**Hand-over note: left hand for the loan pool**

I visited a firm that rents artificial hands to clinics, for trials of about three months. Each hand passes from wearer to wearer, gets knocked on door frames and comes back dirty. They want a left myoelectric hand prosthesis whose five digits move singly. It must pinch, hold a key, make a fist, point and carry, and change between these without help from the other hand.

- **Volume and cost:** 300 a year, at a factory cost of about €3,000.
- **Size and mass:** at most 200 mm from wrist end to middle fingertip, 90 mm across the knuckles, and 550 g with its half of the wrist.
- **Loads:** 1.5 kg in the grip, a 12 kg bag on the four hooked fingers, and a 30 N push on one fingertip from front or back.
- **Grip:** pinch of at least 8 N, fist closed within 1 s, about 1,000 grips a day. It must not let go when the power fails.
- **Supply, from the forearm socket:** 7.4 V, 3 A at most, and two muscle signals, through a four-pole coaxial pin on the wrist axis.
- **Wrist socket, existing:** takes a plug 34 mm across, 10 mm deep. Its locking groove is made for 3 mm balls, 35 mm across, 5.7 mm above the plug's end. Twelve teeth stop the plug's outer part from turning.
- **Wrist use:** the hand turns all round by hand and stays put against 0.5 N m. The wearer takes it off without tools; a straight knock or pull must never release it.
- **Surroundings:** rain, splashes, disinfectant wipes. Skin contact to ISO 10993.
- **Control:** grips chosen on the hand or by phone. The wearer should feel how hard it holds.
- **Between hires:** their workshop renews worn outer surfaces and exchanges damaged fingers with hand tools.

We are a small device maker with printing, sheet work, turning, rubber presses, injection moulding and milling. Suppliers cast, forge, sinter, harden, coat, wind springs and fill boards.

---

## The bag sets the knuckle, not the pinch

A 12 kg bag puts 30 N on each finger. At the far end of a 47.5 mm first segment that is 1.4 N m at the knuckle. An 8 N pinch on a lever of about 80 mm needs only 0.64 N m. So the motor is sized for the pinch, and something else must hold the bag, also with the power off.

A 30 N push on an open finger's tip gives about 2.4 N m. That calls for a part that yields before the teeth do.

## Where the motors go, and what locks them

| Choice | Taken | Alternative | Why it loses |
|---|---|---|---|
| Finger drives | one in each finger | in the palm, with tendons | five 11.2 mm housings fit a 90 mm palm, but take the controller's place, and a finger swap means new tendons |
| Last stage | worm | bevel gears and a brake | one more part in each digit, as bevels alone let the bag turn the motor back |
| Middle joint | sprung links | its own motor | four more at 0.45 A raise 2.5 A to 4.3 A; the limit is 3 A |
| Position | counting commutator ripple | six encoders | more cost, and more wires through each knuckle |
| Wrist release | twist, then lift | straight lift | a cuff or strap could push it open |
| Structure | aluminium 7075 | titanium | about 1.6 times the mass, and dearer to mill |

The knuckles stand about 19 mm apart, so a 10 mm gearmotor fits inside an 11.2 mm wide housing, with 0.6 mm walls beside its bore.

## Worm and sector

The gearmotor gives 0.07 N m rated, 0.15 N m at peak and 340 rpm unloaded. The worm acts on part of a 16-tooth wheel. With greased friction of 0.1, about 34 % of the work gets through:

- Peak: 0.34 × 16 × 0.15 = 0.816 N m, or about 10 N at the fingertip.
- Speed: 340 × 6 / 16 = 127°/s, so 90° takes 0.71 s.
- Locking: tan 5.4° × cos 20° = 0.09, just under the friction of 0.1. The worm's thrust guides add friction of their own.

The pitch radius is 4.8 mm. The teeth take 170 N at peak and 300 N from the bag. A 30 N fingertip push gives an estimated 590 N at most, as the coupled middle joint lengthens its lever on a bent finger. The estimated yield is at 1,050 N. A hardened worm runs on phosphor bronze for the daily thousand grips. The sector is throated, so the two touch along lines.

A 3 mm peg carries the sector's torque into its fork: 590 × 4.8 / 6.15 = 460 N. Two bronze bushes carry the housing on a 3 mm hardened axle. An open finger's heel stands on its base, so a push on the pad bypasses the teeth.

## A middle joint that gives

Two bowed spring-steel links form a crossed four-bar, which bends the end segment 110° while the knuckle turns 90°. Rigid links would pass a hard knock on the nail to the teeth in full. These let the joint give an estimated 7° at 30 N on the nail, and fold at about 50 N.

## Thumb

The thumb is one rigid member with a finger's drive. A second drive, lying across the palm, swings it through 90°. Thumb and base weigh about 55 g, so at 60 mm they need 0.03 N m; this drive gives 0.19 N m rated. Index and thumb meet tip to tip, on flats made for it.

## A wrist that no strap can open

Twenty balls stand on a sprung sleeve. Its race is a cylinder, so load on the balls cannot lift it. Eight spacers on the sleeve lie under the roofs of L-shaped gates in the collar. Two outer bands turn them 10° and then lift them 1.8 mm. The balls drop to 27.8 + 6 = 33.8 mm, inside the 34 mm cage.

Four sprung balls click every 15°. At 7 N each on a 15.7 mm radius, with a contact slope of 1.33, they hold 0.58 N m before friction.

## Leads and water

Each finger's leads run beside its motor, make one loose turn round the sector's hub and pass a silicone grommet into the controller's bay. The turn closes like a clock spring, so nothing slides. A foam gasket shuts the bay, and both boards are varnished. The lid is ABS, because the radio sends through it. Six keys lie under the back panel, and a coin motor reports grip force.

All motors at their rating draw 5 × 0.45 + 0.25 = 2.5 A. At their peaks they would draw 5 × 1 + 0.6 = 5.6 A, and each bridge cuts back only at its motor's peak. So when more than two run, the controller must hold each to its rated current; that limit isn't in the model yet. The controller tightens two digits at a time, since a worm holds without current.

## Pieces at 300 hands a year

| Pieces | Material | Process and what it asks |
|---|---|---|
| Frame, housings, finger bases, forks, thumb base and platform | aluminium 7075-T6 | milled, anodised; inside corners to suit cutters |
| Plug, collar | aluminium 7075-T6 | turned, then milled or drilled |
| Finger cores | aluminium 6061-T6 | milled |
| Thumb core | PA12 | printed from powder; no tool |
| Worms, axles, lock sleeve, ball cage | stainless 420 | machined, hardened |
| Index ring, spacers | stainless 303 | turned; ring also milled |
| Sectors; bushes, guides, rivets | phosphor bronze | milled; turned |
| Links; swing clamp | stainless 301; 304 | laser-cut |
| Wrist bands | aluminium 5052-H32 | laser-cut, rolled |
| Skins, pads, finger bungs | silicone | pressed, mostly in simple moulds; sleeves need a mandrel, the thumb's boot three slides |
| Grommets, gasket, keypad liner | silicone, foam, PET | laser-cut flat |
| Lid; swing cap | ABS | laser-cut; turned |

Die casting loses: its tools would serve few parts, and the bores would still need reaming. Motors, balls, circlip, coaxial socket, connector, dowels and screws are bought. Springs and boards come from suppliers.

## Building and refurbishing

1. Build each finger with its leads; build thumb and wrist as units.
2. Put grommets and thumb drive into the frame, then the wrist.
3. Screw on each finger with two M2 screws.
4. Fit the controller, put the plugs on the threaded leads and plug them in. Fit lid and keypad; bond on panel and covers.

Each finger's lead gate is open toward the lid, so a finger comes off with its plug on. The bonded panel and palm skins must be cut away first, and keypad and lid unscrewed. That suits a firm that renews the skins between wearers.

## Check against the hand-over note

| Target | Verdict |
|---|---|
| 200 mm long, 90 mm across knuckles | met: 177 and about 78 mm |
| 550 g | 435 g estimated; to be weighed |
| 1.5 kg in grip | met against the palm: four fingers press with 32 N at their rating; 15 N is enough at friction 0.5 |
| 12 kg bag | 300 N on the teeth; to be tested, with the handle on the first segments |
| 30 N on a fingertip | open: 30 N on the nail stresses the links to about 1,000 MPa, and full-hard 301 may yield at 965 MPa. A set only from about 38 N takes a yield of 1,270 MPa, so a harder temper or a stronger link must be chosen, then tested |
| 8 N pinch | met: 10 N at peak torque, which the worm then holds |
| Fist within 1 s | to be tested; 0.71 s at the motor's unloaded speed |
| Holds without power | to be tested, also under vibration; by calculation the worm locks at a friction of 0.1, with a thin margin before its guides are counted |
| 1,000 grips a day | to be tested |
| 7.4 V, 3 A | missed as drawn: all motors starting at once can draw 5.6 + 0.1 = 5.7 A. The controller's current limit must be added: with 0.1 A for the boards, all motors at their rating take 2.5 + 0.1 = 2.6 A, and two at their peak 2 × 1 + 0.1 = 2.1 A. The limit slows the start of a fist; to be tested |
| Wrist fit, 0.5 N m, safe release | torque and release met: 0.58 N m; no straight push lifts the sleeve. Fit open: cage and balls have the right sizes, but the 35 mm collar starts 9.6 mm above the plug's end and could strike the rim of a 10 mm deep socket; raise its lower edge, the cage's top and the detents by 0.4 mm or more |
| Splashes, wipes, ISO 10993 | to be tested; no immersion rating claimed |
| Five grips, changed without the other hand | a motor for each digit and one for the thumb's swing; switching by muscle signals to be tested |
| Grip choice, force feedback | keys, radio and coin motor are provided; the phone app has yet to be written, and wearers must try whether they feel the motor |
| Renewable surfaces | partly missed: a new finger sleeve goes on only after the finger's link rivets are drilled out, and the thumb's boot only after the thumb is taken off its swing drive. So the spare sleeves and boots are to be slit before packing, which isn't drawn yet, and the workshop closes them round the parts and bonds them; the seams have to be tested |
| Finger exchange | met, once panel and palm skins are cut off |
| €3,000 | not costed; parts and labour must be priced before release; served by milled bar, pressed silicone, flat-cut seals and no encoders |

Weak spots still open: there is no slip clutch, so the links are the fingers' only relief, and the thumb has none. About 1,050 × 4.8 / 69 = 73 N on its tip would yield its teeth, so its drive needs a clutch or a part that gives. The thumb is too short to lay its pad on a finger's. Its motor sits behind a bonded core, and its leads get their plug only once threaded, so we must work out how the workshop exchanges a thumb.

To the buyer: before the hand's release, its current must be measured with all six motors starting at once. The slit spares must be ready, and their seams tested, when the first hand comes back.

design.py (build123d, millimetres) builds the pieces and their assembly, and ends with product, the parts list, where each made piece names the folder of its shop programs. Its other words: bodies: what moves as one, the first standing still; joins: how the copies of a body hold; joints: a tree, each at 0 in the pose drawn; stops: copies that meet at the end of a range; loops: pins that close a linkage; couples: gears, screws, belts and cables; followers: pushed along until they touch; springs: their two ends; order: each copy with the way it comes from, and how far; show: about six seconds of the product at work; stands: false if it is held, hung or bolted down; mounted: what a wall, door or bench holds; part_of: the larger machine; carries: the load of its use; yearly: how many are made in a year; spec: the ratings, loads, sizes and flows of such a product; drives: what moves each axis; tools: tool points with their payload; harnesses: wires and cables with their ends, holds and runs, cut to length. Part 1 of 3:

FILE: design.py
"""Left myoelectric hand prosthesis: six worm drives, four linked fingers, a swinging thumb, a quick-disconnect wrist."""
import functools
import math

from build123d import *


# Worm drive. A digit's frame stands on its knuckle axle: X along the axle, Y toward the palm, Z toward the tip.
MODULE, TEETH, PRESSURE_ANGLE, BACKLASH, MOTOR_Y = 0.6, 16, 20, 0.06, -8  # the teeth are shifted by a third of a module
WORM_PITCH_D, WORM_L, WORM_FLAT, WORM_MOUTH_D = 6, 6.5, 1.05, 3.3
DEDENDUM, FLANK = 1.2 * MODULE, math.tan(math.radians(PRESSURE_ANGLE))
WORM_D, WORM_ROOT_D, LEAD = WORM_PITCH_D + 2 * MODULE, WORM_PITCH_D - 2 * DEDENDUM, math.pi * MODULE
PITCH_R = MODULE * TEETH / 2
LEAD_ANGLE = math.degrees(math.atan(MODULE / 2 / (-MOTOR_Y - PITCH_R)))
WORM_ROOT_GAP = LEAD / 2 - 2 * DEDENDUM * FLANK
SECTOR_D, SECTOR_W, SECTOR_FLAT, HUB_D, HUB_W = 11.6, 4.6, 2.6, 4.4, 7.9
THROAT_D, THROAT_R, GAPS = 11.2, 3, [k * 360 / TEETH for k in range(-1, 6)]
SECTOR_HEEL, SECTOR_FOOT, PEG_D, PEG_END = (-2, -1.6), -5.35, 3, -6.9
MOTOR_D, MOTOR_Z, SHAFT_D, SHAFT_L, SHAFT_INSIDE = 10, 5.4, 2.5, 10.7, 4
SHAFT_FLAT_L, PILOT_D = 6.2, 2  # the flat begins and ends inside the worm, so both journals are round
FINGER_MOTOR_L, SWING_MOTOR_L, BRUSH_CAP_D, BRUSH_CAP_H, LEAD_RISE = 37, 30, 3, 2.2, 1.4
GUIDE_D, GUIDE_L, GUIDE_FLANGE_D, GUIDE_FLANGE_T = 4.5, 1.4, 5.2, 0.7
MOTOR_FLAT, MOTOR_FLAT_L, GRUB_Z, GRUB_L = 4.7, 7, 9.5, 3  # a set screw bears on a flat of the gearhead
GRUB_FACE = MOTOR_Y + MOTOR_FLAT + GRUB_L
STRETCH = 0.2  # a side, of silicone on a barrel or in a bore
PLAY, GRIP, BREAK = 0.04, 0.025, 0.2  # running play and press fit on a diameter; lead-in of small pieces

# Drive housings
HOUSING_W, HOUSING_BACK, HOUSING_FRONT, HOUSING_HEEL = 11.2, -13.7, -1.7, -5.4
FINGER_HOUSING_L = 50.5
THUMB_HOUSING_L, SWING_HOUSING_L, SWING_CHEEK_R = 48, 42, 3.8
BACK_R, FRONT_R, HEEL_R, CHEEK_R, RAMP_TOP = 4.5, 2.5, 1.5, 4.5, 15
SLOT_W, SLOT_FLOOR, SLOT_END, POCKET_FLOOR, POCKET_L, CORNER_R = 8, -5.1, 7, -11.8, 8, 1.65
CHANNEL_AT, CHANNEL_D, LEAD_HOLE_D = (-2.3, -4.35), 4, 2.5  # way of the motor leads
LEAD_HOLE_Z = MOTOR_Z + SWING_MOTOR_L + LEAD_RISE
CAP_D, CAP_T, CAP_PLUG, BUNG_L = 11, 0.6, 1.4, 5.5  # plugs
SWING_PAD = (7.8, 35)  # from and to: the raised front of the swing housing

# Pivots and forks
FORK_W, FORK_GAP, EAR_R = 15.2, 13.2, 3.5
CHEEK_T = (FORK_W - FORK_GAP) / 2
AXLE_D, AXLE_L, AXLE_HEAD_D, AXLE_THREAD, AXLE_KEY = 3, FORK_W, 4.5, 3.6, 1.5  # shank, thread and socket
HEAD_D, HEAD_H, M2, M2_CLEAR, M2_LOOSE, M25, M25_CLEAR = 4, 0.5, 2, 2.2, 2.4, 2.5, 2.7
M1_6, M1_6_CLEAR, M1_6_HEAD_D, M1_6_SINK_D = 1.6, 1.7, 3, 3.3
PITCH = {M1_6: 0.35, M2: 0.4, M25: 0.45}
BUSH_D, BUSH_L, BUSH_FLANGE_D, BUSH_FLANGE_T = 4, 1.4, 5, 0.95
MIDDLE_BUSH_L, MIDDLE_FLANGE_D = 0.8, 4.5  # short of the motor bore and clear of the link
BASE_FLOOR, BASE_SEAT, BASE_BACK, BASE_FRONT, BASE_STEP, BASE_STEP_GAP = HOUSING_HEEL, -7.8, -7.2, 4.2, -2.6, 11.5
WIRE_HOLE_AT, WIRE_HOLE_D, WIRE_MOUTH_D, LOOP_R = (-3.6, -3.7), 2.5, 3, 4.4
TANG_BACK, TANG_END, TANG_SCREW_Z, TANG_SCREW_PITCH, SINK_D = 2, -16, -12.6, 7, 4.6
SUNK_HEAD_D = 2.24 * M2  # ISO 10642
PAD_W, PAD_BACK, PAD_FRONT, PAD_LOW, PAD_TOP, PAD_CREASE_Z = 7.7, 0, 5, -4.1, 5.1, 2.4

# Middle joint: a crossed four-bar that turns the end segment 110 degrees while the knuckle turns 90, slowly at first
MIDDLE_AT, TIP_BEND = (-4.6, 47.5), 30
ANCHOR_AT, CRANK, CRANK_ANGLE = (-1.6, 7.7), 6, 16
LINK_T, LINK_EYE_R, LINK_BORE, LINK_SINK_D = 0.91, 2.1, 2.6, 3.3  # eyes
LINK_W, LINK_NECK, LINK_BOW, LINK_BEND_R = 1.8, (-0.5, 5), (-3.7, 14), 12  # from the line of the eyes and from each eye
LINK_X = (HOUSING_W + FORK_GAP) / 4
PIN_D, PIN_HEAD_D, PIN_HEAD_H, PIN_SUNK_D, PIN_EAR_R = 2, 2.8, 0.3, 3.2, 2.2
PIN_L = (FORK_W + LINK_T) / 2 - LINK_X
NOSE_W, NOSE_FRONT = 4.8, 0.27  # meets the housing in the closed fist
BRIDGE_LOW, BRIDGE_TOP, BRIDGE_BACK, BRIDGE_FRONT, BRIDGE_R = 4.8, 8, -11, -1.7, 5.5
CORE_W, CORE_T, CORE_Y, CORE_SUNK, CORE_THREAD = 7, 5, -6, 0.8, 3.6
TIP_L, LONG_TIP_L, SHORT_TIP_L, NAIL_L, NAIL_R = 33, 36, 24, 15.5, 12
FLAT_Y, FLAT_DROP, FLAT_ANGLE, NAIL_EDGE, NAIL_EDGE_R = 2, 2.1, 28, 3.4, 10  # middle and lean of the flat for pinching; the nail's lip behind it
CORE_END_R, CORE_KNEE, TIP_DRAW = 2, 4, 16  # a tip comes off its core so many degrees toward the palm
CORE_END, LONG_CORE_END, SHORT_CORE_END = (0.4, TIP_L - 5.4), (0.4, LONG_TIP_L - 5.4), (-1.2, SHORT_TIP_L - 6.4)  # centres

# Digits: knuckle x, knuckle z, splay
FINGERS = {"index": (23.3, 94, 0), "middle": (3.9, 97, 3), "ring": (-15.1, 92, 5), "little": (-33.6, 84, 10)}
KNUCKLE_Y = 6
SWING_AT, CARRIER_H, CARRIER_W, CARRIER_R = (16, 13.5, 37.5), 10, 11.2, 2.5
THUMB_ROLL, THUMB_POSE = 18, 75
CARRIER_SCREW_AT, CARRIER_COUNTERBORE, DOWEL_D, DOWEL_L = (4.25, -2.7), 2.6, PEG_D, 6
THUMB_OPEN, LUG_BACK, LUG_FRONT = -36, -8.2, -6  # the open thumb's heel stands on a lug of its base

# Skins. A row is z, half width, y of the back, y of the front, fullness of the back, fullness of the front.
SLEEVE_ROWS = [(4, 8.2, -15.8, 4.4, 2.7, 4.5), (12, 8.3, -15.8, 3.2, 2.9, 4.5), (20, 8, -15.4, 2.4, 3, 4.5),
               (27, 7.9, -15.2, 2.3, 3, 4.5), (32, 7.9, -15.1, 3.1, 2.6, 4.5), (36, 8.1, -15, 2.2, 2.3, 4.5),
               (41, 8.3, -15, 1.4, 2.3, 4.5), (46, 7.8, -14.9, 1, 2.4, 4), (51, 7.2, -14.7, 0.5, 2.6, 3),
               (53.5, 5.8, -13, -1, 2.6, 3), (54.6, 3.2, -10.6, -4, 2.4, 2.4)]
SEAM_Z, SEAM_RISE, SEAM_GAP = 11.2, 2, 0.7
APRON_Z, HORN_Z, APRON_W, WINDOW_Z, WINDOW_W, TONGUE_W = 5.4, 4.6, 12.4, 35.5, 13.4, 10.4
LINK_SWEEP = [(0.7, 0), (0.7, 9), (-1.2, 13), (-1.2, 46.5), (-7.2, 46.5), (-7.2, 33), (-8.7, 28), (-10.5, 14), (-10.5, 0)]  # y, z
CREASE_W, CREASE_DEPTH, NAIL_CREASE_DEPTH = 0.6, 0.25, 1.4
THUMB_ROWS = [(-6.6, 6.6, -12.4, 3, 2.8, 3), (-5.8, 7.6, -14, 4, 2.6, 3), (-3.5, 8.4, -14.7, 5, 2.4, 3),
              (5, 8.8, -14.8, 5.4, 2.4, 3.2), (14, 9, -14.9, 4.9, 2.4, 3), (21, 8.8, -14.8, 2.5, 2.4, 2.6),
              (31, 8.6, -14.7, 2.2, 2.4, 2.4), (41, 9, -14.9, 2.6, 2.5, 2.3), (46, 9.2, -14.8, 3.4, 2.6, 2.3),
              (53, 9, -12.6, 4.2, 3, 2.3), (59, 8.2, -9.8, 3.4, 3.2, 2.3), (65, 6.4, -6.9, 1, 3, 2.3),
              (68, 4.4, -5.5, -1.4, 2.6, 2.3), (69, 2.2, -4.9, -3.2, 2.3, 2.3)]
THUMB_SEAM_Z, RIB_FIRST, RIB_PITCH, RIBS, RIB_GROOVE, RIB_DEPTH = 6.6, 45.6, 1.75, 10, 0.6, 0.5
RIB_SLANT, RIB_FIELD = (16, 18), [(2.4, 45), (0.4, 52), (-0.4, 60), (-1, 64.6), (8, 64.6), (8, 45)]  # about X and Y; y and z of their ends
FACET_AT, FACET_LEAN, FACET_ROLL = (-2.2, -2.8, 67.2), 25, 22  # the flat of the thumb's tip, which faces the index's in the pinch
HEEL_FRONT, THUMB_PIT_AT, THUMB_PIT_D, THUMB_PIT_DEPTH = -6.6, (9, -0.6, 15), 1, 1.6
THUMB_NAIL_ROOT, THUMB_NAIL_TIP, THUMB_NAIL_R = (-11.2, 55.6), (-4.7, 69), 20
THUMB_CORE_PLUG, THUMB_CORE_END, BEAD = 3.2, 65.5, (54.5, 56.5)
BOOT_ROWS = [(-15.2, 9, -13.6, 11, 3, 4), (-14.4, 10.4, -15, 11.8, 3, 4), (-12, 11.2, -15.8, 12, 3, 4),
             (-5, 11.4, -16, 10.6, 2.6, 4), (0, 11.3, -16.7, 9.4, 2.5, 4), (5, 11.2, -16, 8.2, 2.5, 4),
             (9, 10.6, -14.5, 6, 2.5, 3), (12.5, 9.2, -11.7, 4, 2.4, 3), (15, 7, -8.4, 2, 2.3, 2.5),
             (16.4, 3.6, -5, 0, 2.2, 2.2)]
BOWL_R, BOWL_W, LOBE_R, LOBE_TOP, LOBE_LOW = 15.7, 18.4, 5.1, 10.4, -14
DOME_R, DOME_AT, DOME_H, DOME_EDGE = 6, -5, 16, 1.4  # over the head of the swing drive
DOME_SEAM = [(3.6, 3), (1.1, -2.6, 1), (-6, -3.3, 30), (-15, -2.7), (-15, 3)]  # x, z

# Palm. A row is z, x of the little-finger edge, x of the thumb edge, y of the back, y of the palm,
# the widths over which back and palm round off, the depth of the valleys between the knuckles, and the fullness of the palm's edges.
PALM_ROWS = [(20.5, -20, 20.5, -16.4, 15.4, 15, 10, 0, 2.3), (21.3, -23.2, 23.6, -17.8, 16.9, 18, 12, 0, 2.3),
             (24, -26.2, 25.6, -18.6, 17.8, 21, 14, 0, 2.3), (37, -33.4, 28.6, -18.7, 18, 26, 17, 0, 2.3),
             (48, -37.6, 30.7, -18, 17.3, 27, 15, 0, 2.3), (59, -40.7, 32, -16.8, 15.6, 24, 11, 0, 2.3),
             (70, -42.3, 32.8, -15, 13.8, 18, 7, 0.2, 2.7), (81, -43.3, 32.9, -13, 12.6, 12.5, 4.4, 1.7, 3.6),
             (92, -44.5, 32.9, -11.4, 11.9, 10, 3.4, 5.4, 3.8), (101, -45.7, 32.8, -10.6, 11.6, 9.4, 3, 7, 3.8),
             (111, -47, 32.6, -10.2, 11.3, 9.4, 3, 7, 3.8)]
CLEFT_R, WEBS = 0.55, [(13.6, 96.4, 1.5), (-5.6, 95, 4), (-24.3, 87.4, 7.5)]  # x, z and lean of the clefts between the fingers
COLUMN_FOOT, COLUMN_TOP = (9.9, 3), (8.3, 14)  # half width and z of a knuckle column
VAULT_BACK, VAULT_R = -14.7, 5.5  # the inside of a knuckle column
PARTING_Y, LIP_W, LIP_DEPTH, LIP_RUN, LIP_CUTTER_D = 3, 2, 0.8, 3.5, 14
PANEL_POINTS = [(16.3, 18), (18, 30), (21, 48), (17, 63), (0, 71.2)]
PANEL_FLANGE, PANEL_LIP_H, PANEL_ROOF, PLUNGER_D, PLUNGER_GAP = 1.5, 1.3, -13.5, 3, 0.25
KEYS = [(7.3, 54.2), (6.4, 44.3), (4.4, 34.4)]  # x and z of the right-hand column
KEY_CORNERS = [(5.8, 13.3, 11.6, 4), (3.8, 10.8, 12.7, 5.8), (1.7, 8.4, 10.4, 3.4)]  # x, from the lower inner corner round to the upper
KEY_H, KEY_GROOVE, KEY_CORNER_R, DIMPLE_R, DIMPLE_DEPTH = 8.2, 1, 1.2, 1.8, 0.9
KEY_RIDGE_L, KEY_RIDGE_INSET = 4.4, 1.6
PANEL_RELIEF, RELIEF_W = [(10.6, 30), (12.2, 37), (13.7, 44), (14.9, 50), (14.9, 54.5), (13.3, 59)], 1.2

# Palm frame, lid and boards
FRAME_BACK, FRAME_FRONT = -5.5, KNUCKLE_Y + TANG_BACK
CLAMP_Y = SWING_AT[1] + GRUB_FACE  # saddle and swing housing lie flush under the clamp
SWING_FLOOR = SWING_AT[1] + HOUSING_BACK - 0.1  # the housing hangs free of it, so nothing squeezes its motor
RECESS_X, RECESS_TOP, RECESS_FLOOR, RECESS_R = 10.5, 48.4, -2.5, 3.3
THUMB_FLANK = [(19, 20.5), (22.5, 30), (27, 50), (29, 62), (29.5, 74)]
OUTER_FLANK = [(-36.8, 59), (-33.5, 48), (-29, 38), (-23, 27), (-18, 20.5)]
SEATS = [(6.2, -11), (7.6, -7.6), (11, -6.4), (9.4, -7)]  # from and to, across each finger base
LEDGE_Y, BAY_FLOOR = 3.5, 6.8  # the 3.2 tails of the battery header end 1.1 over the floor
BAY_LOW, DUCT_FLOOR, GATE_FLOOR = 44.5, -1.4, 4.5
WRIST_HOLE_DEPTH = 8.2  # the drill's point ends 0.8 short of the swing drive's channel, which splashes reach
SWING_LEAD_X = SWING_AT[0] - LEAD_HOLE_Z
LEAD_WAY_AT, LEAD_WAY_D, GATE_W, GATE_END = (1.5, 5, 29), 3.6, 4, -13  # two drillings meet at the corner of the thumb leads' way
GROMMET_T, GROMMET_BORE = 1.5, 1.2  # tight on their leads
GASKET_FREE, STOP_D = 0.76, 3.2  # the foam is squeezed by a third when the lid meets the stops round its screws
GASKET_T, LID_T, CLAMP_T, BOARD_T = 0.5, 1, 1.52, 1
LID_Y = FRAME_BACK - GASKET_T
PANEL_SEAT = LID_Y - LID_T
KEYPAD_Y = PANEL_SEAT - GASKET_T
SWITCH_H = 1.6
LID_SCREWS = [(-16, 25), (16, 25), (-26, 41), (21, 43), (26, 80), (-8, 81.4), (-26, 73.8)]
KEYPAD_SCREWS = [(-12.1, 38.6), (12.1, 38.6)]
CLAMP_COLUMNS, CLAMP_ROWS, CLAMP_DOWEL_D, CLAMP_DOWEL_L = (-16.5, -7.5), (28.6, 46.4), 2, 4
CLAMP_SLOT_W, CLAMP_SLOT_L = CLAMP_DOWEL_D + PLAY, 2.8
CLAMP_SCREWS = [(x, z) for x in CLAMP_COLUMNS for z in CLAMP_ROWS]
HOUSING_SCREWS = [(x, SWING_AT[2]) for x in CLAMP_COLUMNS]
CLAMP_DOWELS = [(sum(CLAMP_COLUMNS) / 2, z) for z in (SWING_AT[2], *CLAMP_ROWS)]
BOARD_SCREWS = [(-27, 49.5), (21, 53.5)]
BOARD_TOP, KEYPAD_TOP = 64, 58
BOARD_OUTLINE = [(-29.6, 45.2), (8.2, 45.2), (8.2, 50.5), (24.4, 50.5), (26.4, 61.5), (26.4, BOARD_TOP), (-35.2, BOARD_TOP), (-34.1, 58.5)]
SOCKETS = {"thumb swing": ("J6", -31.9), "ring": ("J3", -26.05), "little": ("J4", -20.2), "thumb": ("J5", -14.35), "wrist": ("J7", -4.65),
           "keypad": ("J8", 5.55), "middle": ("J2", 11.9), "index": ("J1", 17.75), "vibration": ("J9", 23.4)}  # along the controller's top edge
KEYPAD_OUTLINE = [(-11, 29.5), (11, 29.5), (14.8, 36), (14.8, KEYPAD_TOP), (-14.8, KEYPAD_TOP), (-14.8, 36)]
LID_SLOT_AT, BUZZER_AT, BUZZER_D, BUZZER_T = (1.5, 66), (12, 74.4), 8, 2.7

# Wrist: the plug of the prosthetic quick-disconnect socket, 34 across its cage
COLLAR_D, COLLAR_LOW, WRIST_H, COLLAR_PLATE = 35, 9.6, 20.5, 1.5
CAGE_D, CAGE_LOW, CAGE_TOP, CAGE_GROOVE_D, CAGE_GROOVE_W = 34, 1.2, 9.55, 32.9, 3.2
BALLS, BALL_D, BALL_Z, BALL_WINDOW = 20, 3, 5.7, 2.9  # the windows keep the balls in; they are reamed round, not oval
WRIST_PLAY, END_PLAY, SPIGOT_GRIP = 0.06, 0.05, 0.06
INDEX_RING_D, INDEX_NOTCHES, NOTCH_D = 33.6, 12, 3.4
PLUG_D, PLUG_STEP_D, PLUG_FLANGE_D, SPIGOT_D, SPIGOT_TOP = 23.6, 25, 27.5, 31, 2.8
PLUG_BORE, PLUG_PLATE, SOCKET_D, SOCKET_SEAT, WRIST_HOLE_D = 20, 2.5, 21, 11, 7.8
SOCKET_BOSS_D, SOCKET_GRIP_D, SOCKET_BACK = 11, 9.6, 12  # the squeezed circlip clears 12.6
SOCKET_PEG_AT, SOCKET_PEG_D, SOCKET_PEG_TOP = (0, -7.5), 2.5, 18.8
POLE_PITCH, POLE_W, POLE_L, POLE_HOLE, CONNECTOR_L = 2.54, 0.64, 5, 1, 14  # 2 x 2 pin header and crimp housing
SOCKET_FLANGE, CLIP_T, CLIP_W, CLIP_GAP, CLIP_GROOVE_D, CLIP_GROOVE_W = 7, 1, 2.4, 4.6, 22, 1.1  # DIN 472 for a bore of 21
CLIP_LUG, CLIP_HOLE_D = 4.2, 2
WRIST_SCREWS, WRIST_THREAD = [(x, y) for x in (-5.8, 5.8) for y in (-2.3, 4.8)], 4.7
BAND_BORE, BAND_T, BAND_H, BAND_R, BAND_Z, BAND_SPAN = 35.2, 1.21, 5.4, 1.5, 14, 163
BAND_SCREWS, BAND_SCREW_Z, PINHOLES, PINHOLE_D = (-67.5, -22.5, 22.5, 67.5), -0.5, (-45, 45), 0.8

# Wrist lock: a sprung sleeve holds the balls out at 35. Its spacers lie under the roofs of bayonet gates in the collar, so no push lifts it.
# The bands twist it 10 degrees against springs and then lift it, and the balls drop to 33.8, inside the cage.
LOCK_D, LOCK_LOW, LOCK_TOP, LOCK_LIFT, COLLAR_BORE = 27.8, 2.9, 15.8, 1.8, 28
RACE_D, RACE_LOW, RACE_TOP, RACE_RAMP = 29, 5.15, 6.4, 0.7
RACE_WAY_D, RACE_WAY_TOP = RACE_D + 0.5, RACE_TOP + LOCK_LIFT + 0.3  # the cage's bore clears the race over its whole lift
SPACER_D, SPRING_D, SPRING_NOTCH_W, LOCK_TWIST, BAYONET_W, BAYONET_R = 2.5, 2, 2.4, 10, 2.7, 0.85
SPACER_L = (math.sqrt(BAND_BORE ** 2 - SPACER_D ** 2) - LOCK_D) / 2
LOCK_SPRINGS, LOCK_WIRE, LOCK_COILS, LOCK_FREE, LOCK_FITTED = 4, 0.3, 9, 7.2, 6  # 8 N shut, 19 N lifted
RETURN_SPRINGS, RETURN_D, RETURN_WIRE, RETURN_COILS, RETURN_FREE, RETURN_FITTED = 4, 2.8, 0.3, 11, 12.5, 7.5  # 0.13 N m shut, 0.19 twisted
RETURN_ANGLE, RETURN_AT, RETURN_POCKET_W = 37.5, (15.35, -2.55), 3  # each lies along a tangent, and bears on a spacer

# Wrist detent: sprung balls in the collar drop into the cage every 15 degrees, and hold 0.8 N m
DETENTS, DETENT_D, DETENT_CIRCLE, DETENT_HOLE_D, CLICKS, CLICK_D, CLICK_DEPTH = 4, 2, 31.4, 2.1, 24, 1.6, 0.5
DETENT_WIRE, DETENT_COILS, DETENT_FREE, DETENT_FITTED = 0.4, 14, 9.8, 8  # 7 N each
DETENT_Z = CAGE_TOP + math.sqrt(DETENT_D ** 2 - CLICK_D ** 2) / 2
DETENT_SEAT = DETENT_Z + math.sqrt(DETENT_D ** 2 - (SPRING_D - 2 * DETENT_WIRE) ** 2) / 2

LOW = (Align.CENTER, Align.CENTER, Align.MIN)
HIGH = (Align.CENTER, Align.CENTER, Align.MAX)
UP = Rot(180, 0, 0)  # turns a screw or hole so that it goes in from below


# ---------------------------------------------------------------- places
def flexed(angle):
    return Rot(-angle, 0, 0)


def on_palm(x, z, y):
    """A place on the frame whose Z points out of the palm."""
    return Pos(x, y, z) * Rot(-90, 0, 0)


def on_back(x, z, y):
    """A place on the frame whose Z points out of the back of the hand."""
    return Pos(x, y, z) * Rot(90, 0, 0)


def across(x, y=0, z=0):
    """A place on a pivot whose Z points outward along it."""
    return Pos(x, y, z) * Rot(0, math.copysign(90, x), 0)


def round_wrist(count, diameter, z):
    return [Rot(0, 0, k * 360 / count) * Pos(diameter / 2, 0, z) for k in range(count)]


def point(place, x=0, y=0, z=0):
    return (place * Pos(x, y, z)).position


def direction(place, x=0, y=0, z=0):
    return point(place, x, y, z) - place.position


KNUCKLES = [Pos(x, KNUCKLE_Y, z) * Rot(0, -splay, 0) for x, z, splay in FINGERS.values()]
END_PLACE = Pos(0, *MIDDLE_AT) * flexed(TIP_BEND)
ENDS = [knuckle * END_PLACE for knuckle in KNUCKLES]
SWING = Plane(SWING_AT, x_dir=(0, 0, 1), z_dir=(-1, 0, 0)).location
THUMB_BASE = SWING * Pos(0, 0, -2 * CARRIER_H) * Rot(180, 0, 0) * Rot(0, 0, -90 - THUMB_ROLL)
THUMB = THUMB_BASE * flexed(THUMB_POSE)
DRIVES = [*KNUCKLES, THUMB, SWING]
SECTORS = [*KNUCKLES, THUMB_BASE, SWING]
CRANK_AT = (CRANK * math.sin(math.radians(CRANK_ANGLE)), CRANK * math.cos(math.radians(CRANK_ANGLE)))
LINK_SPAN = point(END_PLACE, 0, *CRANK_AT) - Vector(0, *ANCHOR_AT)
LINK_LEAN = math.degrees(math.atan2(LINK_SPAN.Y, LINK_SPAN.Z))
CHANNEL_ANGLE = math.degrees(math.atan2(CHANNEL_AT[1] - MOTOR_Y, CHANNEL_AT[0]))
MOTORS = [drive * Pos(0, MOTOR_Y, MOTOR_Z) for drive in DRIVES]
GRUB = on_palm(0, GRUB_Z, GRUB_FACE)
PAD_SCREWS, PAD_DOWELS = ([on_palm(0, SWING_AT[0] - x, GRUB_FACE) for x, _ in holes] for holes in (HOUSING_SCREWS, CLAMP_DOWELS[:1]))
FRONT_WALL = GRUB_FACE - MOTOR_Y - MOTOR_D / 2
LUG_TOP = point(flexed(THUMB_POSE + THUMB_OPEN), 0, SLOT_FLOOR, HOUSING_HEEL).Z
LINKS = [Pos(side * LINK_X, *ANCHOR_AT) * flexed(LINK_LEAN) * Pos(0, 0, LINK_SPAN.length / 2) * Plane.YZ.location
         * Rot(90 + 90 * side, 0, 0) * Pos(0, 0, -LINK_T / 2) for side in (-1, 1)]
LINK_EYES = [(0, side * LINK_SPAN.length / 2) for side in (-1, 1)]
WORMS = [drive * Pos(0, MOTOR_Y) * Rot(0, 0, TEETH * THUMB_POSE if drive is THUMB else 0) for drive in DRIVES]
CARRIER_SCREWS = [(side * CARRIER_SCREW_AT[0], side * CARRIER_SCREW_AT[1]) for side in (-1, 1)]
TANG_SCREWS = [on_palm(side * TANG_SCREW_PITCH / 2, TANG_SCREW_Z, BASE_FRONT) for side in (-1, 1)]
GATES = [knuckle * Pos(*WIRE_HOLE_AT, BASE_SEAT - 1 - GROMMET_T) for knuckle in KNUCKLES]
LEAD_WAY = across(RECESS_X, *LEAD_WAY_AT[1:])
LEAD_GROMMETS = [LEAD_WAY * UP, on_back(SWING_LEAD_X, SWING_AT[2], SWING_AT[1] + HOUSING_BACK + STRETCH)]  # the second seals on the swing housing
BAND_PLACES = round_wrist(2, 0, BAND_Z)
LOCK_SEATS = round_wrist(LOCK_SPRINGS, (PLUG_D + COLLAR_BORE) / 2, LOCK_TOP + LOCK_LIFT - LOCK_FITTED)
RETURN_SEATS = [place * Rot(0, 0, RETURN_ANGLE) * Pos(*RETURN_AT) * Rot(-90, 0, 0)
                for place in round_wrist(RETURN_SPRINGS, 0, BAND_Z + BAND_SCREW_Z + LOCK_LIFT / 2)]
BAYONET_ANGLES = [half + angle + LOCK_TWIST / 2 for half in (0, 180) for angle in BAND_SCREWS]
DETENT_SEATS = round_wrist(DETENTS, DETENT_CIRCLE, DETENT_SEAT)


# ---------------------------------------------------------------- sketches and skins
def outline(*corners):
    """A polygon from corners (u, v) or (u, v, radius)."""
    turn = sum(a[0] * b[1] - a[1] * b[0] for a, b in zip(corners, corners[1:] + corners[:1]))
    with BuildSketch() as sketch:
        Polygon(*[corner[:2] for corner in corners[::1 if turn > 0 else -1]], align=None)
        for u, v, radius in (corner for corner in corners if len(corner) == 3):
            fillet(sketch.vertices().sort_by_distance((u, v, 0))[0], radius)
    return sketch.sketch


def belt(*circles):
    """The outline stretched round circles (u, v, radius), listed anticlockwise; radius 0 is a corner."""
    spans = []
    for (u0, v0, r0), (u1, v1, r1) in zip(circles, circles[1:] + circles[:1]):
        angle = math.atan2(v1 - v0, u1 - u0) - math.acos((r0 - r1) / math.hypot(u1 - u0, v1 - v0))
        normal = Vector(math.cos(angle), math.sin(angle))
        spans.append((Vector(u0, v0) + normal * r0, Vector(u1, v1) + normal * r1))
    with BuildSketch() as sketch:
        with BuildLine():
            for (start, end), (following, _) in zip(spans, spans[1:] + spans[:1]):
                Line(start, end)
                if end != following:
                    TangentArc(end, following, tangent=end - start)
        make_face()
    return sketch.sketch


def window(u0, u1, v0, v1, radius=None):
    return outline(*[(u, v, radius) if radius else (u, v) for u, v in ((u0, v0), (u1, v0), (u1, v1), (u0, v1))])


def along_x(sketch, start, end):
    """A sketch in (y, z), extruded from one x to another."""
    with BuildPart() as prism:
        extrude(Plane.YZ.offset(start) * sketch, end - start, dir=(1, 0, 0))
    return prism.part


def along_y(sketch, start, end):
    """A sketch in (x, z), extruded from one y to another."""
    with BuildPart() as prism:
        extrude(Plane.XZ.offset(-start) * sketch, end - start, dir=(0, 1, 0))
    return prism.part


def along_z(sketch, start, end):
    """A sketch in (x, y), extruded from one z to another."""
    with BuildPart() as prism:
        extrude(Plane.XY.offset(start) * sketch, end - start, dir=(0, 0, 1))
    return prism.part


def centred(sketch, width):
    return along_x(sketch, -width / 2, width / 2)


def turned(*corners):
    """A solid of revolution about Z from corners (diameter, z)."""
    with BuildPart() as solid:
        revolve(Plane.XZ * outline(*[(d / 2, z) for d, z in corners]), Axis.Z)
    return solid.part


def drilling(diameter, depth):
    """A hole down from z = 0 that ends in the drill's point."""
    return turned((0, 0), (diameter, 0), (diameter, -depth), (0, -depth - 0.3 * diameter))


def grown(sketch, amount):
    with BuildSketch() as larger:
        add(sketch)
        offset(amount=amount, kind=Kind.INTERSECTION)
    return larger.sketch


def even(rows, count):
    """Rows at even steps, on curves that pass through the given rows and never overshoot them."""
    steps = [math.hypot(b[0] - a[0], max(abs(v - u) for u, v in zip(a[1:4], b[1:4]))) for a, b in zip(rows, rows[1:])]
    rates = [[(v - u) / step for u, v in zip(a, b)] for a, b, step in zip(rows, rows[1:], steps)]
    inner = [[2 * p * q / (p + q) if p * q > 0 else 0 for p, q in zip(a, b)] for a, b in zip(rates, rates[1:])]
    slopes, spaced = [rates[0], *inner, rates[-1]], []
    for i in range(count):
        run, k = i * sum(steps) / (count - 1), 0
        while k < len(steps) - 1 and run > steps[k]:
            run, k = run - steps[k], k + 1
        t, h = run / steps[k], steps[k]
        spaced.append([(1 - t) ** 2 * ((1 + 2 * t) * a + t * h * p) + t * t * ((3 - 2 * t) * b + (t - 1) * h * q)
                       for a, b, p, q in zip(rows[k], rows[k + 1], slopes[k], slopes[k + 1])])
    return spaced


def section(back, front):
    """A closed section from two runs of points, which meet at the sides."""
    edges = []
    for run, way in ((back, -1), (front, 1)):
        tangents = [Vector(0, way * (run[1] - run[0]).length, 0), Vector(0, -way * (run[-1] - run[-2]).length, 0)]
        edges.append(Edge.make_spline(run, tangents, parameters=list(range(len(run))), scale=False))
    return Face(Wire(edges))


def digit_section(z, half, back, front, back_fullness, front_fullness):
    widest, runs = back + 0.56 * (front - back), []
    for crown, fullness, way in ((back, back_fullness, -1), (front, front_fullness, 1)):
        turns = [(math.cos(k * math.pi / 12), math.sin(k * math.pi / 12)) for k in range(13)]
        swell = [(abs(c) ** fullness + abs(s) ** fullness) ** (-1 / fullness) for c, s in turns]
        runs.append([Vector(way * half * c * r, widest + (crown - widest) * s * r, z) for (c, s), r in zip(turns, swell)])
    return section(*runs)


def skin(rows, count=20):
    with BuildPart() as body:
        loft([digit_section(*row) for row in even(rows, count)])
    return body.part


def crease(row, depth):
    """A groove across the back of a skin at one of its rows, which runs out toward the sides."""
    z, half, back, front, *fullness = row
    floor = digit_section(0, half + depth, back + depth, front, *fullness)
    with BuildPart() as groove:
        add(along_z(window(-half, half, back - 1, (back + front) / 2), z, z + CREASE_W))
        add(along_z(floor, z - 1, z + 2), mode=Mode.SUBTRACT)
    return groove.part


def nail(root, tip, radius):
    """What is pared off the back of a digit between two points (y, z), to leave an arched nail."""
    with BuildPart() as paring:
        with BuildSketch(Plane((0, *root), x_dir=(1, 0, 0), z_dir=Vector(0, *tip) - Vector(0, *root))):
            Rectangle(2 * NAIL_R - 2, 12)
            with Locations((0, radius)):
                Circle(radius, mode=Mode.SUBTRACT)
        extrude(amount=2 * NAIL_L)
    return paring.part


def palm_section(z, left, right, back, front, back_round, front_round, valley, front_fullness):
    widest = (z - WRIST_H) / 60

    def height(x, rounding, fullness=2.3):
        return (1 - max(0, 1 - min(x - left, right - x) / rounding) ** fullness) ** (1 / fullness) if left < x < right else 0

    def stations(anchors, count):
        return [a + (b - a) * (1 - math.cos(k * math.pi / count)) / 2
                for a, b in zip(anchors, anchors[1:]) for k in range(count)] + [anchors[-1]]

    clefts = sorted(x - (z - web) * math.tan(math.radians(lean)) for x, web, lean in WEBS)
    fanned = min(1, (right - left) / 74)
    dip = lambda x: valley * sum(math.exp((1.2 - math.hypot(x - cleft, 1.2)) / 2.4) for cleft in clefts)
    back_run = [Vector(x, widest + (back + dip(x) - widest) * height(x, back_round), z)
                for x in stations([left, *[cleft * fanned for cleft in clefts], right], 9)]
    front_run = [Vector(x, widest + (front - widest) * height(x, front_round, front_fullness), z) for x in stations([right, left], 28)]
    return section(back_run, front_run)


@functools.cache
def palm_skin():
    rows = even(PALM_ROWS, 73)
    with BuildPart() as body:
        loft([palm_section(*row) for row in rows[:4] + rows[4:8:2] + rows[8::4]])
    return body.part


# ---------------------------------------------------------------- worm drive
def barrel_section(inset=0):
    half, back, front = HOUSING_W / 2 - inset, (HOUSING_BACK + inset, BACK_R - inset), (HOUSING_FRONT - inset, FRONT_R - inset)
    return outline((-half, *back), (half, *back), (half, *front), (-half, *front))


def head_profile():
    """The knuckle end of a housing from the side: heel, cheek and the ramp up to the barrel."""
    return belt((HOUSING_BACK, RAMP_TOP, 0), (HOUSING_BACK + HEEL_R, HOUSING_HEEL + HEEL_R, HEEL_R),
                (SLOT_FLOOR, HOUSING_HEEL, 0), (0, 0, CHEEK_R), (HOUSING_FRONT, RAMP_TOP, 0))


def housing_plan():
    half = HOUSING_W / 2
    return outline((-half, HOUSING_BACK, BACK_R), (half, HOUSING_BACK, BACK_R), (half, 2 * CHEEK_R), (-half, 2 * CHEEK_R))


def housing_body(length, stretch=0):
    """With stretch, the room for a housing in a rubber cover."""
    with BuildPart() as body:
        add(centred(head_profile(), HOUSING_W))
        add(along_z(housing_plan(), HOUSING_HEEL, RAMP_TOP), mode=Mode.INTERSECT)
        add(along_z(barrel_section(stretch), RAMP_TOP, length))
    return body.part


def drive_housing(body, length):
    half = SLOT_W / 2
    with BuildPart() as housing:
        add(body)
        with Locations((0, MOTOR_Y, length)):
            CounterSinkHole(MOTOR_D / 2, MOTOR_D / 2 + BREAK, length - MOTOR_Z, 90)
            Hole(GUIDE_D / 2)
        add(along_y(window(-half, half, 2 * HOUSING_HEEL, SLOT_END, CORNER_R), SLOT_FLOOR, CHEEK_R + 1), mode=Mode.SUBTRACT)
        add(along_y(window(-half, half, -POCKET_L / 2, POCKET_L / 2, CORNER_R), POCKET_FLOOR, 0), mode=Mode.SUBTRACT)
        with Locations(across(HOUSING_W / 2)):
            Hole(BUSH_D / 2)
        with Locations(GRUB):
            Hole(M2 / 2, FRONT_WALL + 1)
    return housing.part


def digit_housing(length):
    with BuildPart() as housing:
        add(drive_housing(housing_body(length), length))
        with Locations((*CHANNEL_AT, length)):
            Hole(CHANNEL_D / 2, length - MOTOR_Z)
        add(along_y(belt((0, 0, CORNER_R), (0, GRUB_Z, CORNER_R)), GRUB_FACE, CHEEK_R), mode=Mode.SUBTRACT)
    return housing.part


def make_finger_housing():
    with BuildPart() as housing:
        add(digit_housing(FINGER_HOUSING_L))
        with Locations(across(HOUSING_W / 2, *MIDDLE_AT)):
            Hole(BUSH_D / 2)
    return housing.part


def make_thumb_housing():
    return digit_housing(THUMB_HOUSING_L)


def swing_profile():
    """From the side: a small head, a neck for the dome of the thumb's boot, and the pad for the clamp."""
    start, end = SWING_PAD
    with BuildSketch() as profile:
        add(outline((HOUSING_BACK, 0), (HOUSING_FRONT, 0), (HOUSING_FRONT, start, CORNER_R), (CHEEK_R, start), (CHEEK_R, end),
                    (HOUSING_FRONT, end, CORNER_R), (HOUSING_FRONT, SWING_HOUSING_L), (HOUSING_BACK, SWING_HOUSING_L)))
        split(bisect_by=Plane.YZ.offset(GRUB_FACE), keep=Keep.BOTTOM)
        add(belt((HOUSING_BACK + HEEL_R, HOUSING_HEEL + HEEL_R, HEEL_R), (SLOT_FLOOR, HOUSING_HEEL, 0), (0, 0, SWING_CHEEK_R),
                 (HOUSING_BACK, SWING_CHEEK_R, 0)))
        fillet(profile.vertices().sort_by_distance((HOUSING_FRONT, SWING_CHEEK_R, 0))[0], CORNER_R)
    return profile.sketch


def make_swing_housing():
    with BuildPart() as body:
        add(centred(swing_profile(), HOUSING_W))
        add(along_z(housing_plan(), HOUSING_HEEL, SWING_HOUSING_L), mode=Mode.INTERSECT)
    with BuildPart() as housing:
        add(drive_housing(body.part, SWING_HOUSING_L))
        with Locations(*PAD_SCREWS):
            Hole(M2 / 2, FRONT_WALL + 1)
        with Locations(*PAD_DOWELS):
            Hole(CLAMP_DOWEL_D / 2, FRONT_WALL + 1)
        with Locations(on_back(0, LEAD_HOLE_Z, HOUSING_BACK)):
            Hole(LEAD_HOLE_D / 2, 2)
    return housing.part


def make_housing_cap():
    """A silicone bung that seals motor bore and lead channel; the middle axle lies in its groove and keeps it in."""
    groove = (AXLE_D + BREAK) / 2
    with BuildPart() as cap:
        add(along_z(barrel_section(), FINGER_HOUSING_L, FINGER_HOUSING_L + CAP_T))
        for at, diameter in (((0, MOTOR_Y), MOTOR_D), (CHANNEL_AT, CHANNEL_D)):
            with Locations((*at, FINGER_HOUSING_L)):
                Cylinder(diameter / 2 + STRETCH, BUNG_L, align=HIGH)
        add(centred(belt((*MIDDLE_AT, groove), (0, MIDDLE_AT[1], groove)), HOUSING_W), mode=Mode.SUBTRACT)
    return cap.part


def make_swing_cap():
    plug = MOTOR_D - PLAY
    return turned((0, CAP_T), (CAP_D - 2 * BREAK, CAP_T), (CAP_D, CAP_T - BREAK), (CAP_D, 0), (plug, 0),
                  (plug, BREAK - CAP_PLUG), (plug - 2 * BREAK, -CAP_PLUG), (0, -CAP_PLUG))


def flatted(diameter, flat):
    with BuildSketch() as sketch:
        Circle(diameter / 2)
        split(bisect_by=Plane.YZ.offset(flat), keep=Keep.BOTTOM)
    return sketch.sketch


def worm_groove():
    """One right-handed turn of the worm's groove, starting on the side of the sector."""
    root, rim = WORM_ROOT_D / 2, WORM_D / 2 + 0.1
    mouth = WORM_ROOT_GAP / 2 + (rim - root) * math.tan(math.radians(PRESSURE_ANGLE))
    profile = outline((root, -WORM_ROOT_GAP / 2), (rim, -mouth), (rim, mouth), (root, WORM_ROOT_GAP / 2))
    with BuildPart() as groove:
        sweep(Plane.YZ * profile, Edge.make_helix(LEAD, LEAD, WORM_PITCH_D / 2).rotate(Axis.Z, 90), is_frenet=True)
    return groove.part


def make_worm():
    groove = worm_groove()
    with BuildPart() as worm:
        Cylinder(WORM_D / 2, WORM_L)
        for turn in range(-3, 2):
            add(Pos(0, 0, (turn + 0.5) * LEAD) * groove, mode=Mode.SUBTRACT)
        extrude(flatted(SHAFT_D, WORM_FLAT), WORM_L, both=True, mode=Mode.SUBTRACT)
        with Locations((0, 0, WORM_L / 2)):
            CounterSinkHole(WORM_FLAT / 2, WORM_MOUTH_D / 2, WORM_L / 2, 90)
    return worm.part


def gap_section(x):
    """The gap that the worm's thread rolls out of the sector, x beside their middle plane."""
    def flank_point(side, radius, root=False):
        reach = math.sqrt(radius ** 2 - x ** 2)
        y = MOTOR_Y + reach
        z = side * ((LEAD / 2 + BACKLASH) / 2 - (radius - WORM_PITCH_D / 2) * FLANK) - MODULE / 2 * math.atan2(x, reach)
        slope = MODULE / 2 * x / radius ** 2 - side * FLANK * reach / radius
        touch = 0 if root else -(y + PITCH_R) / slope  # there the flank's normal passes through the pitch point
        return Vector(x, y, touch).rotate(Axis.X, math.degrees((touch - z) / PITCH_R))

    crest, foot = WORM_D / 2, math.hypot(x, MOTOR_Y + THROAT_D / 2)
    flanks = [[flank_point(side, crest + k * (foot - crest) / 5) for k in range(6)] for side in (-1, 1)]
    roots = [flank_point(side, WORM_PITCH_D / 2 + DEDENDUM, root=True) for side in (-1, 1)]
    with BuildLine() as edge:
        for flank in flanks:
            Spline(*flank)
        Polyline(flanks[0][0], *roots, flanks[1][0])
        Line(flanks[1][-1], flanks[0][-1])
    return Face(edge.wire())


def tooth_gap():
    with BuildPart() as gap:
        loft([gap_section(k * (SECTOR_W + BREAK) / 6) for k in range(-3, 4)])
    return gap.part


def sector_blank():
    with BuildPart() as blank:
        Cylinder(SECTOR_D / 2, SECTOR_W, rotation=(0, 90, 0))
        Cylinder(HUB_D / 2, HUB_W, rotation=(0, 90, 0))
        add(centred(outline((-SECTOR_D, SECTOR_D), (-SECTOR_D / 2, SECTOR_HEEL[1]), (SECTOR_HEEL[0], SECTOR_FOOT), (SECTOR_FLAT, SECTOR_FOOT),
                            (SECTOR_FLAT, SECTOR_D)), 2 * HUB_W), mode=Mode.INTERSECT)
        add(along_z(disc(PEG_D - PLAY), PEG_END, SECTOR_FOOT))
        with Locations(across(HUB_W / 2)):
            Hole(AXLE_D / 2)
    return blank.part


def make_sector():
    """Part of a throated bronze worm wheel, whose teeth wrap 80 degrees of the worm. Its peg stands in the floor of the fork
    and takes the torque; the motor leads wrap its hub. The gaps are milled one by one, as the hob cuts no throat"""
    gap, throat = tooth_gap(), Pos(0, -THROAT_D / 2 - THROAT_R) * disc(2 * THROAT_R)
    with BuildPart() as sector:
        add(sector_blank())
        revolve(flexed(GAPS[-1]) * throat, Axis.X, GAPS[-1] - GAPS[0], mode=Mode.SUBTRACT)
        for angle in GAPS:
            add(flexed(angle) * gap, mode=Mode.SUBTRACT)
    return sector.part


def flanged_bush(bore, shank, length, flange_d, flange_t):
    """The flange stands on z = 0, the shank points down."""
    return turned((bore, flange_t), (flange_d - 2 * BREAK, flange_t), (flange_d, flange_t - BREAK), (flange_d, 0), (shank, 0),
                  (shank, BREAK - length), (shank - BREAK, -length), (bore, -length))


def make_thrust_guide():
    """Slips into its seat; the worm keeps it there."""
    return flanged_bush(SHAFT_D, GUIDE_D - PLAY, GUIDE_L, GUIDE_FLANGE_D, GUIDE_FLANGE_T)


def make_pilot_guide():
    """The thrust guide in the housing's heel, in which the shaft's pilot runs."""
    return flanged_bush(PILOT_D, GUIDE_D - PLAY, GUIDE_L, GUIDE_FLANGE_D, GUIDE_FLANGE_T)


def make_pivot_bush():
    return flanged_bush(AXLE_D, BUSH_D + GRIP, BUSH_L, BUSH_FLANGE_D, BUSH_FLANGE_T)


def make_middle_bush():
    return flanged_bush(AXLE_D, BUSH_D + GRIP, MIDDLE_BUSH_L, MIDDLE_FLANGE_D, BUSH_FLANGE_T)


def make_axle():
    """The land under its head is tight in the fork's cheek, so it runs in the bushes alone; a key holds it while its screw is driven."""
    shank, land = AXLE_D - PLAY, AXLE_D + GRIP
    with BuildPart() as axle:
        add(turned((0, HEAD_H), (AXLE_HEAD_D - 2 * BREAK, HEAD_H), (AXLE_HEAD_D, HEAD_H - BREAK), (AXLE_HEAD_D, 0), (land, 0),
                   (land, BREAK - CHEEK_T), (shank, -CHEEK_T), (shank, BREAK - AXLE_L), (shank - BREAK, -AXLE_L), (0, -AXLE_L)))
        with Locations((0, 0, -AXLE_L)):
            Hole(M2 / 2, AXLE_THREAD)
        with BuildSketch(Plane.XY.offset(HEAD_H)):
            RegularPolygon(AXLE_KEY / 2, 6, major_radius=False)
        extrude(amount=-AXLE_KEY, mode=Mode.SUBTRACT)
        add(Pos(0, 0, HEAD_H) * drilling(AXLE_KEY - PLAY, AXLE_KEY), mode=Mode.SUBTRACT)
    return axle.part


def gearmotor(length):
    """The gearhead's face stands on z = 0, with its flat toward +Y."""
    case = MOTOR_D - PLAY
    with BuildPart() as motor:
        add(turned((SHAFT_D, 0), (case - 2 * BREAK, 0), (case, BREAK), (case, length - 0.5), (case - 1, length),
                   (BRUSH_CAP_D, length), (BRUSH_CAP_D, length + BRUSH_CAP_H), (0, length + BRUSH_CAP_H),
                   (0, SHAFT_INSIDE), (SHAFT_D, SHAFT_INSIDE)))
        add(centred(window(MOTOR_FLAT, MOTOR_D, 0, MOTOR_FLAT_L), MOTOR_D), mode=Mode.SUBTRACT)
    return motor.part


def make_finger_gearmotor():
    return gearmotor(FINGER_MOTOR_L)


def make_swing_gearmotor():
    return gearmotor(SWING_MOTOR_L)


def make_output_shaft():
    journal, pilot, top = SHAFT_D - PLAY, PILOT_D - PLAY, SHAFT_INSIDE - PLAY
    low, high = (side * SHAFT_FLAT_L / 2 - MOTOR_Z for side in (-1, 1))
    with BuildPart() as shaft:
        add(turned((0, -SHAFT_L), (pilot - 2 * BREAK, -SHAFT_L), (pilot, BREAK - SHAFT_L), (pilot, low), (journal, low + (journal - pilot) / 2),
                   (journal, top), (0, top)))
        add(along_y(window(WORM_FLAT - PLAY / 2, SHAFT_D, low, high), -SHAFT_D, SHAFT_D), mode=Mode.SUBTRACT)
    return shaft.part

# ---------------------------------------------------------------- fingers
def base_profile():
    return belt((BASE_BACK, BASE_SEAT, 0), (BASE_FRONT, BASE_SEAT, 0), (0, 0, BASE_FRONT), (*ANCHOR_AT, PIN_EAR_R), (BASE_BACK, BASE_STEP, 0))


def make_finger_base():
    """The open finger's heel stands on its floor, so a push on the pad passes by the teeth."""
    with BuildPart() as base:
        add(centred(base_profile(), FORK_W))
        add(centred(window(TANG_BACK, BASE_FRONT, TANG_END, BASE_SEAT), FORK_W))
        add(centred(window(-10, 10, BASE_STEP, 12), FORK_GAP), mode=Mode.SUBTRACT)
        add(centred(window(-10, 10, BASE_FLOOR, 10), BASE_STEP_GAP), mode=Mode.SUBTRACT)
        with Locations((0, 0, BASE_FLOOR)):
            CounterSinkHole(PEG_D / 2, PEG_D / 2 + BREAK, counter_sink_angle=118)
        with Locations(across(FORK_W / 2)):
            Hole(AXLE_D / 2)
        with Locations(across(FORK_W / 2, *ANCHOR_AT)):
            Hole(PIN_D / 2)
        with Locations((*WIRE_HOLE_AT, BASE_FLOOR)):
            CounterSinkHole(WIRE_HOLE_D / 2, WIRE_MOUTH_D / 2, counter_sink_angle=118)
        with Locations(*TANG_SCREWS):
            CounterSinkHole(M2_CLEAR / 2, SINK_D / 2, counter_sink_angle=90)
    return base.part


def loop_room():
    """The lane beside the sector's teeth in which the motor leads coil."""
    return along_x(belt((-6, -6, 0), (2, -6, 0), (0, 0, LOOP_R), (3.4, 6, 0), (-6, 6, 0)), -PAD_W, -SECTOR_W / 2)


def make_knuckle_pad():
    """Hides the sector and the loop of the leads; its leg lies against the sector's side."""
    with BuildPart() as pad:
        add(centred(outline((PAD_BACK, PAD_LOW), (PAD_FRONT - 0.3, PAD_LOW), (PAD_FRONT + 0.1, 1, 8), (PAD_FRONT - 0.6, PAD_TOP - 1.2, 2),
                            (SECTOR_FLAT, PAD_TOP), (SECTOR_FLAT, -SECTOR_FLAT), (PAD_BACK, -SECTOR_FLAT)), PAD_W))
        add(centred(window(PAD_BACK, SECTOR_FLAT, PAD_LOW, 0), SECTOR_W), mode=Mode.SUBTRACT)
        add(loop_room(), mode=Mode.SUBTRACT)
        with Locations(across(PAD_W / 2, PAD_FRONT - 0.1, PAD_CREASE_Z)):
            Hole(CREASE_W / 2)
    return pad.part


def core_foot(play=0.0):
    return window(-(CORE_W - play) / 2, (CORE_W - play) / 2, CORE_Y - (CORE_T - play) / 2, CORE_Y + (CORE_T - play) / 2, CORNER_R)


def nose():
    return centred(window(BRIDGE_FRONT, NOSE_FRONT, BRIDGE_LOW, BRIDGE_TOP), NOSE_W)


def make_end_fork():
    """Built on the middle axle, with Z square to the seat of the fingertip."""
    half, front = FORK_W / 2, CRANK_AT[0] + PIN_EAR_R
    with BuildPart() as fork:
        add(centred(belt((0, 0, EAR_R), (front - 2, BRIDGE_TOP - 2, 2), (BRIDGE_BACK, BRIDGE_TOP, 0), (BRIDGE_BACK, BRIDGE_LOW, 0)), FORK_W))
        plan = outline((-half, BRIDGE_BACK, BRIDGE_R), (half, BRIDGE_BACK, BRIDGE_R), (half, 5), (-half, 5))
        add(along_z(plan, -5, 10), mode=Mode.INTERSECT)
        add(centred(outline((-12, -5), (5, -5), (5, 10), (BRIDGE_FRONT, 10), (BRIDGE_FRONT, BRIDGE_LOW), (-12, BRIDGE_LOW)), FORK_GAP),
            mode=Mode.SUBTRACT)
        add(nose())
        add(along_z(core_foot(), BRIDGE_TOP - CORE_SUNK, BRIDGE_TOP), mode=Mode.SUBTRACT)
        with Locations(across(half)):
            Hole(AXLE_D / 2)
        with Locations(across(half, *CRANK_AT)):
            Hole(PIN_D / 2)
        with Locations(Pos(0, CORE_Y, BRIDGE_LOW) * UP):
            CounterSinkHole(M2_CLEAR / 2, SINK_D / 2, counter_sink_angle=90)
    return fork.part


def tip_core(end):
    """Its round end lies under the flat of the fingertip and takes the pinch."""
    back, front = CORE_Y - (CORE_T - PLAY) / 2, CORE_Y + (CORE_T - PLAY) / 2
    knee = (back + CORE_KNEE * math.tan(math.radians(TIP_DRAW)), BRIDGE_TOP + CORE_KNEE, 0)
    with BuildPart() as core:
        add(along_z(core_foot(PLAY), BRIDGE_TOP - CORE_SUNK, BRIDGE_TOP))
        add(centred(belt((back, BRIDGE_TOP, 0), (front, BRIDGE_TOP, 0), (*end, CORE_END_R), knee), CORE_W - PLAY))
    return core.part


def tapped_core(end):
    with BuildPart() as core:
        add(tip_core(end))
        with Locations((0, CORE_Y, BRIDGE_TOP - CORE_SUNK)):
            Hole(M2 / 2, CORE_THREAD)
    return core.part


def make_tip_core():
    return tapped_core(CORE_END)


def make_long_tip_core():
    return tapped_core(LONG_CORE_END)


def make_short_tip_core():
    return tapped_core(SHORT_CORE_END)


def fingertip(length, core_end):
    """The pad curls toward the palm; the nail lies behind a crease, and ends in a lip over a flat for pinching."""
    root = max(length - NAIL_L, BRIDGE_TOP + 2.5)
    rows = [(BRIDGE_LOW, 7.5, BRIDGE_BACK, 1.8, 2.8, 4), (BRIDGE_TOP, 7.5, BRIDGE_BACK, 1.8, 2.8, 4),
            (root, 7.1, -10.7, 2.2, 2.7, 2.6), (length - 7, 5.9, -7.4, min(4.7, length / 7), 3, 2.2), (length - 2.5, 4.5, -4.2, 5.1, 3.2, 2),
            (length - 0.7, 3.5, -2.9, 3.8, 3, 2), (length, 2.2, -2.2, 1.8, 2.4, 2)]
    flat = Pos(0, FLAT_Y, length - FLAT_DROP) * flexed(FLAT_ANGLE)
    with BuildPart() as tip:
        add(skin(rows))
        add(nail((-10, root), (-2, length), NAIL_R), mode=Mode.SUBTRACT)
        add(crease(rows[2], NAIL_CREASE_DEPTH), mode=Mode.SUBTRACT)
        with Locations(flat * Pos(0, NAIL_EDGE_R - NAIL_EDGE)):
            Cylinder(NAIL_EDGE_R, NAIL_L, align=LOW, mode=Mode.SUBTRACT)
        seat = outline((-14, 0), (5, 0), (5, BRIDGE_TOP + 4), (-0.4, BRIDGE_LOW + 0.3), (BRIDGE_FRONT + 0.1, BRIDGE_LOW + 0.3),
                       (BRIDGE_FRONT + 0.1, BRIDGE_TOP), (-14, BRIDGE_TOP))
        add(centred(seat, 20), mode=Mode.SUBTRACT)
        link_room = outline((-5, 0), (5, 0), (5, BRIDGE_TOP + 2.4), (0, BRIDGE_TOP), (-5, BRIDGE_TOP))
        for side in (-1, 1):
            add(along_x(link_room, side * 5.3, side * 10), mode=Mode.SUBTRACT)
        add(nose(), mode=Mode.SUBTRACT)
        add(tip_core(core_end), mode=Mode.SUBTRACT)
    return tip.part


def make_fingertip():
    return fingertip(TIP_L, CORE_END)


def make_long_fingertip():
    return fingertip(LONG_TIP_L, LONG_CORE_END)


def make_short_fingertip():
    return fingertip(SHORT_TIP_L, SHORT_CORE_END)


def make_spring_link():
    """A bow spring, flat in XY and alike at both ends; its neck clears the middle bush, and housing and cheeks hold its eyes flat.
    At 30 N on the nail the pair lets the middle joint give 7 degrees (1000 MPa), at 30 N on the pad 5 degrees.
    It folds at about 50 N on the nail, before the sector's teeth yield."""
    half = LINK_SPAN.length / 2
    end = [(u, half - s) for u, s in ((0, 0), LINK_NECK, LINK_BOW)]
    with BuildPart() as link:
        with BuildSketch() as leaf:
            with BuildLine():
                FilletPolyline(*end, *[(u, -v) for u, v in reversed(end)], radius=LINK_BEND_R)
                offset(amount=LINK_W / 2)
            make_face()
            with Locations(*LINK_EYES):
                Circle(LINK_EYE_R)
            fillet([corner for corner in leaf.vertices() if 1 < half - abs(corner.Y) < LINK_EYE_R], 1)
        extrude(amount=LINK_T, dir=(0, 0, 1))
        with Locations(*[(*eye, LINK_T) for eye in LINK_EYES]):
            CounterSinkHole(LINK_BORE / 2, LINK_SINK_D / 2, counter_sink_angle=90)
    return link.part


def link_rivet(*tail):
    """A shoulder rivet whose sunk head keeps the link; z = 0 is the outside of the cheek, and tail its outer end."""
    shoulder = LINK_BORE - PLAY
    return turned(*tail, (PIN_D, -CHEEK_T), (shoulder, -CHEEK_T), (shoulder, (PIN_SUNK_D - shoulder) / 2 - PIN_L),
                  (PIN_SUNK_D, -PIN_L), (0, -PIN_L))


def make_link_pin():
    """Goes in from inside the fork and is riveted over outside."""
    return link_rivet((0, PIN_HEAD_H), (PIN_HEAD_D, PIN_HEAD_H), (PIN_HEAD_D, 0), (PIN_D, 0))


def prong_profile(gap=0.0):
    """From the side, what the palm covers take of a knuckle; its edge spirals inward, so the sleeve swings clear."""
    return outline((-22, -12), (9 + gap, -12), (9 + gap, 2 + gap), (0.5, SEAM_Z + gap, 4), (-22, SEAM_Z + SEAM_RISE + gap))


def sleeve_room():
    with BuildPart() as room:
        add(housing_body(FINGER_HOUSING_L + CAP_T, STRETCH))
        for side in (-1, 1):
            add(along_x(outline(*LINK_SWEEP), side * 4.6, side * (WINDOW_W / 2 - 0.05)))
        add(centred(belt((-6, 0, 0), (0, 0, CHEEK_R + 0.2), (HOUSING_FRONT - 0.5, RAMP_TOP + 1.5, 0)), WINDOW_W))
    return room.part
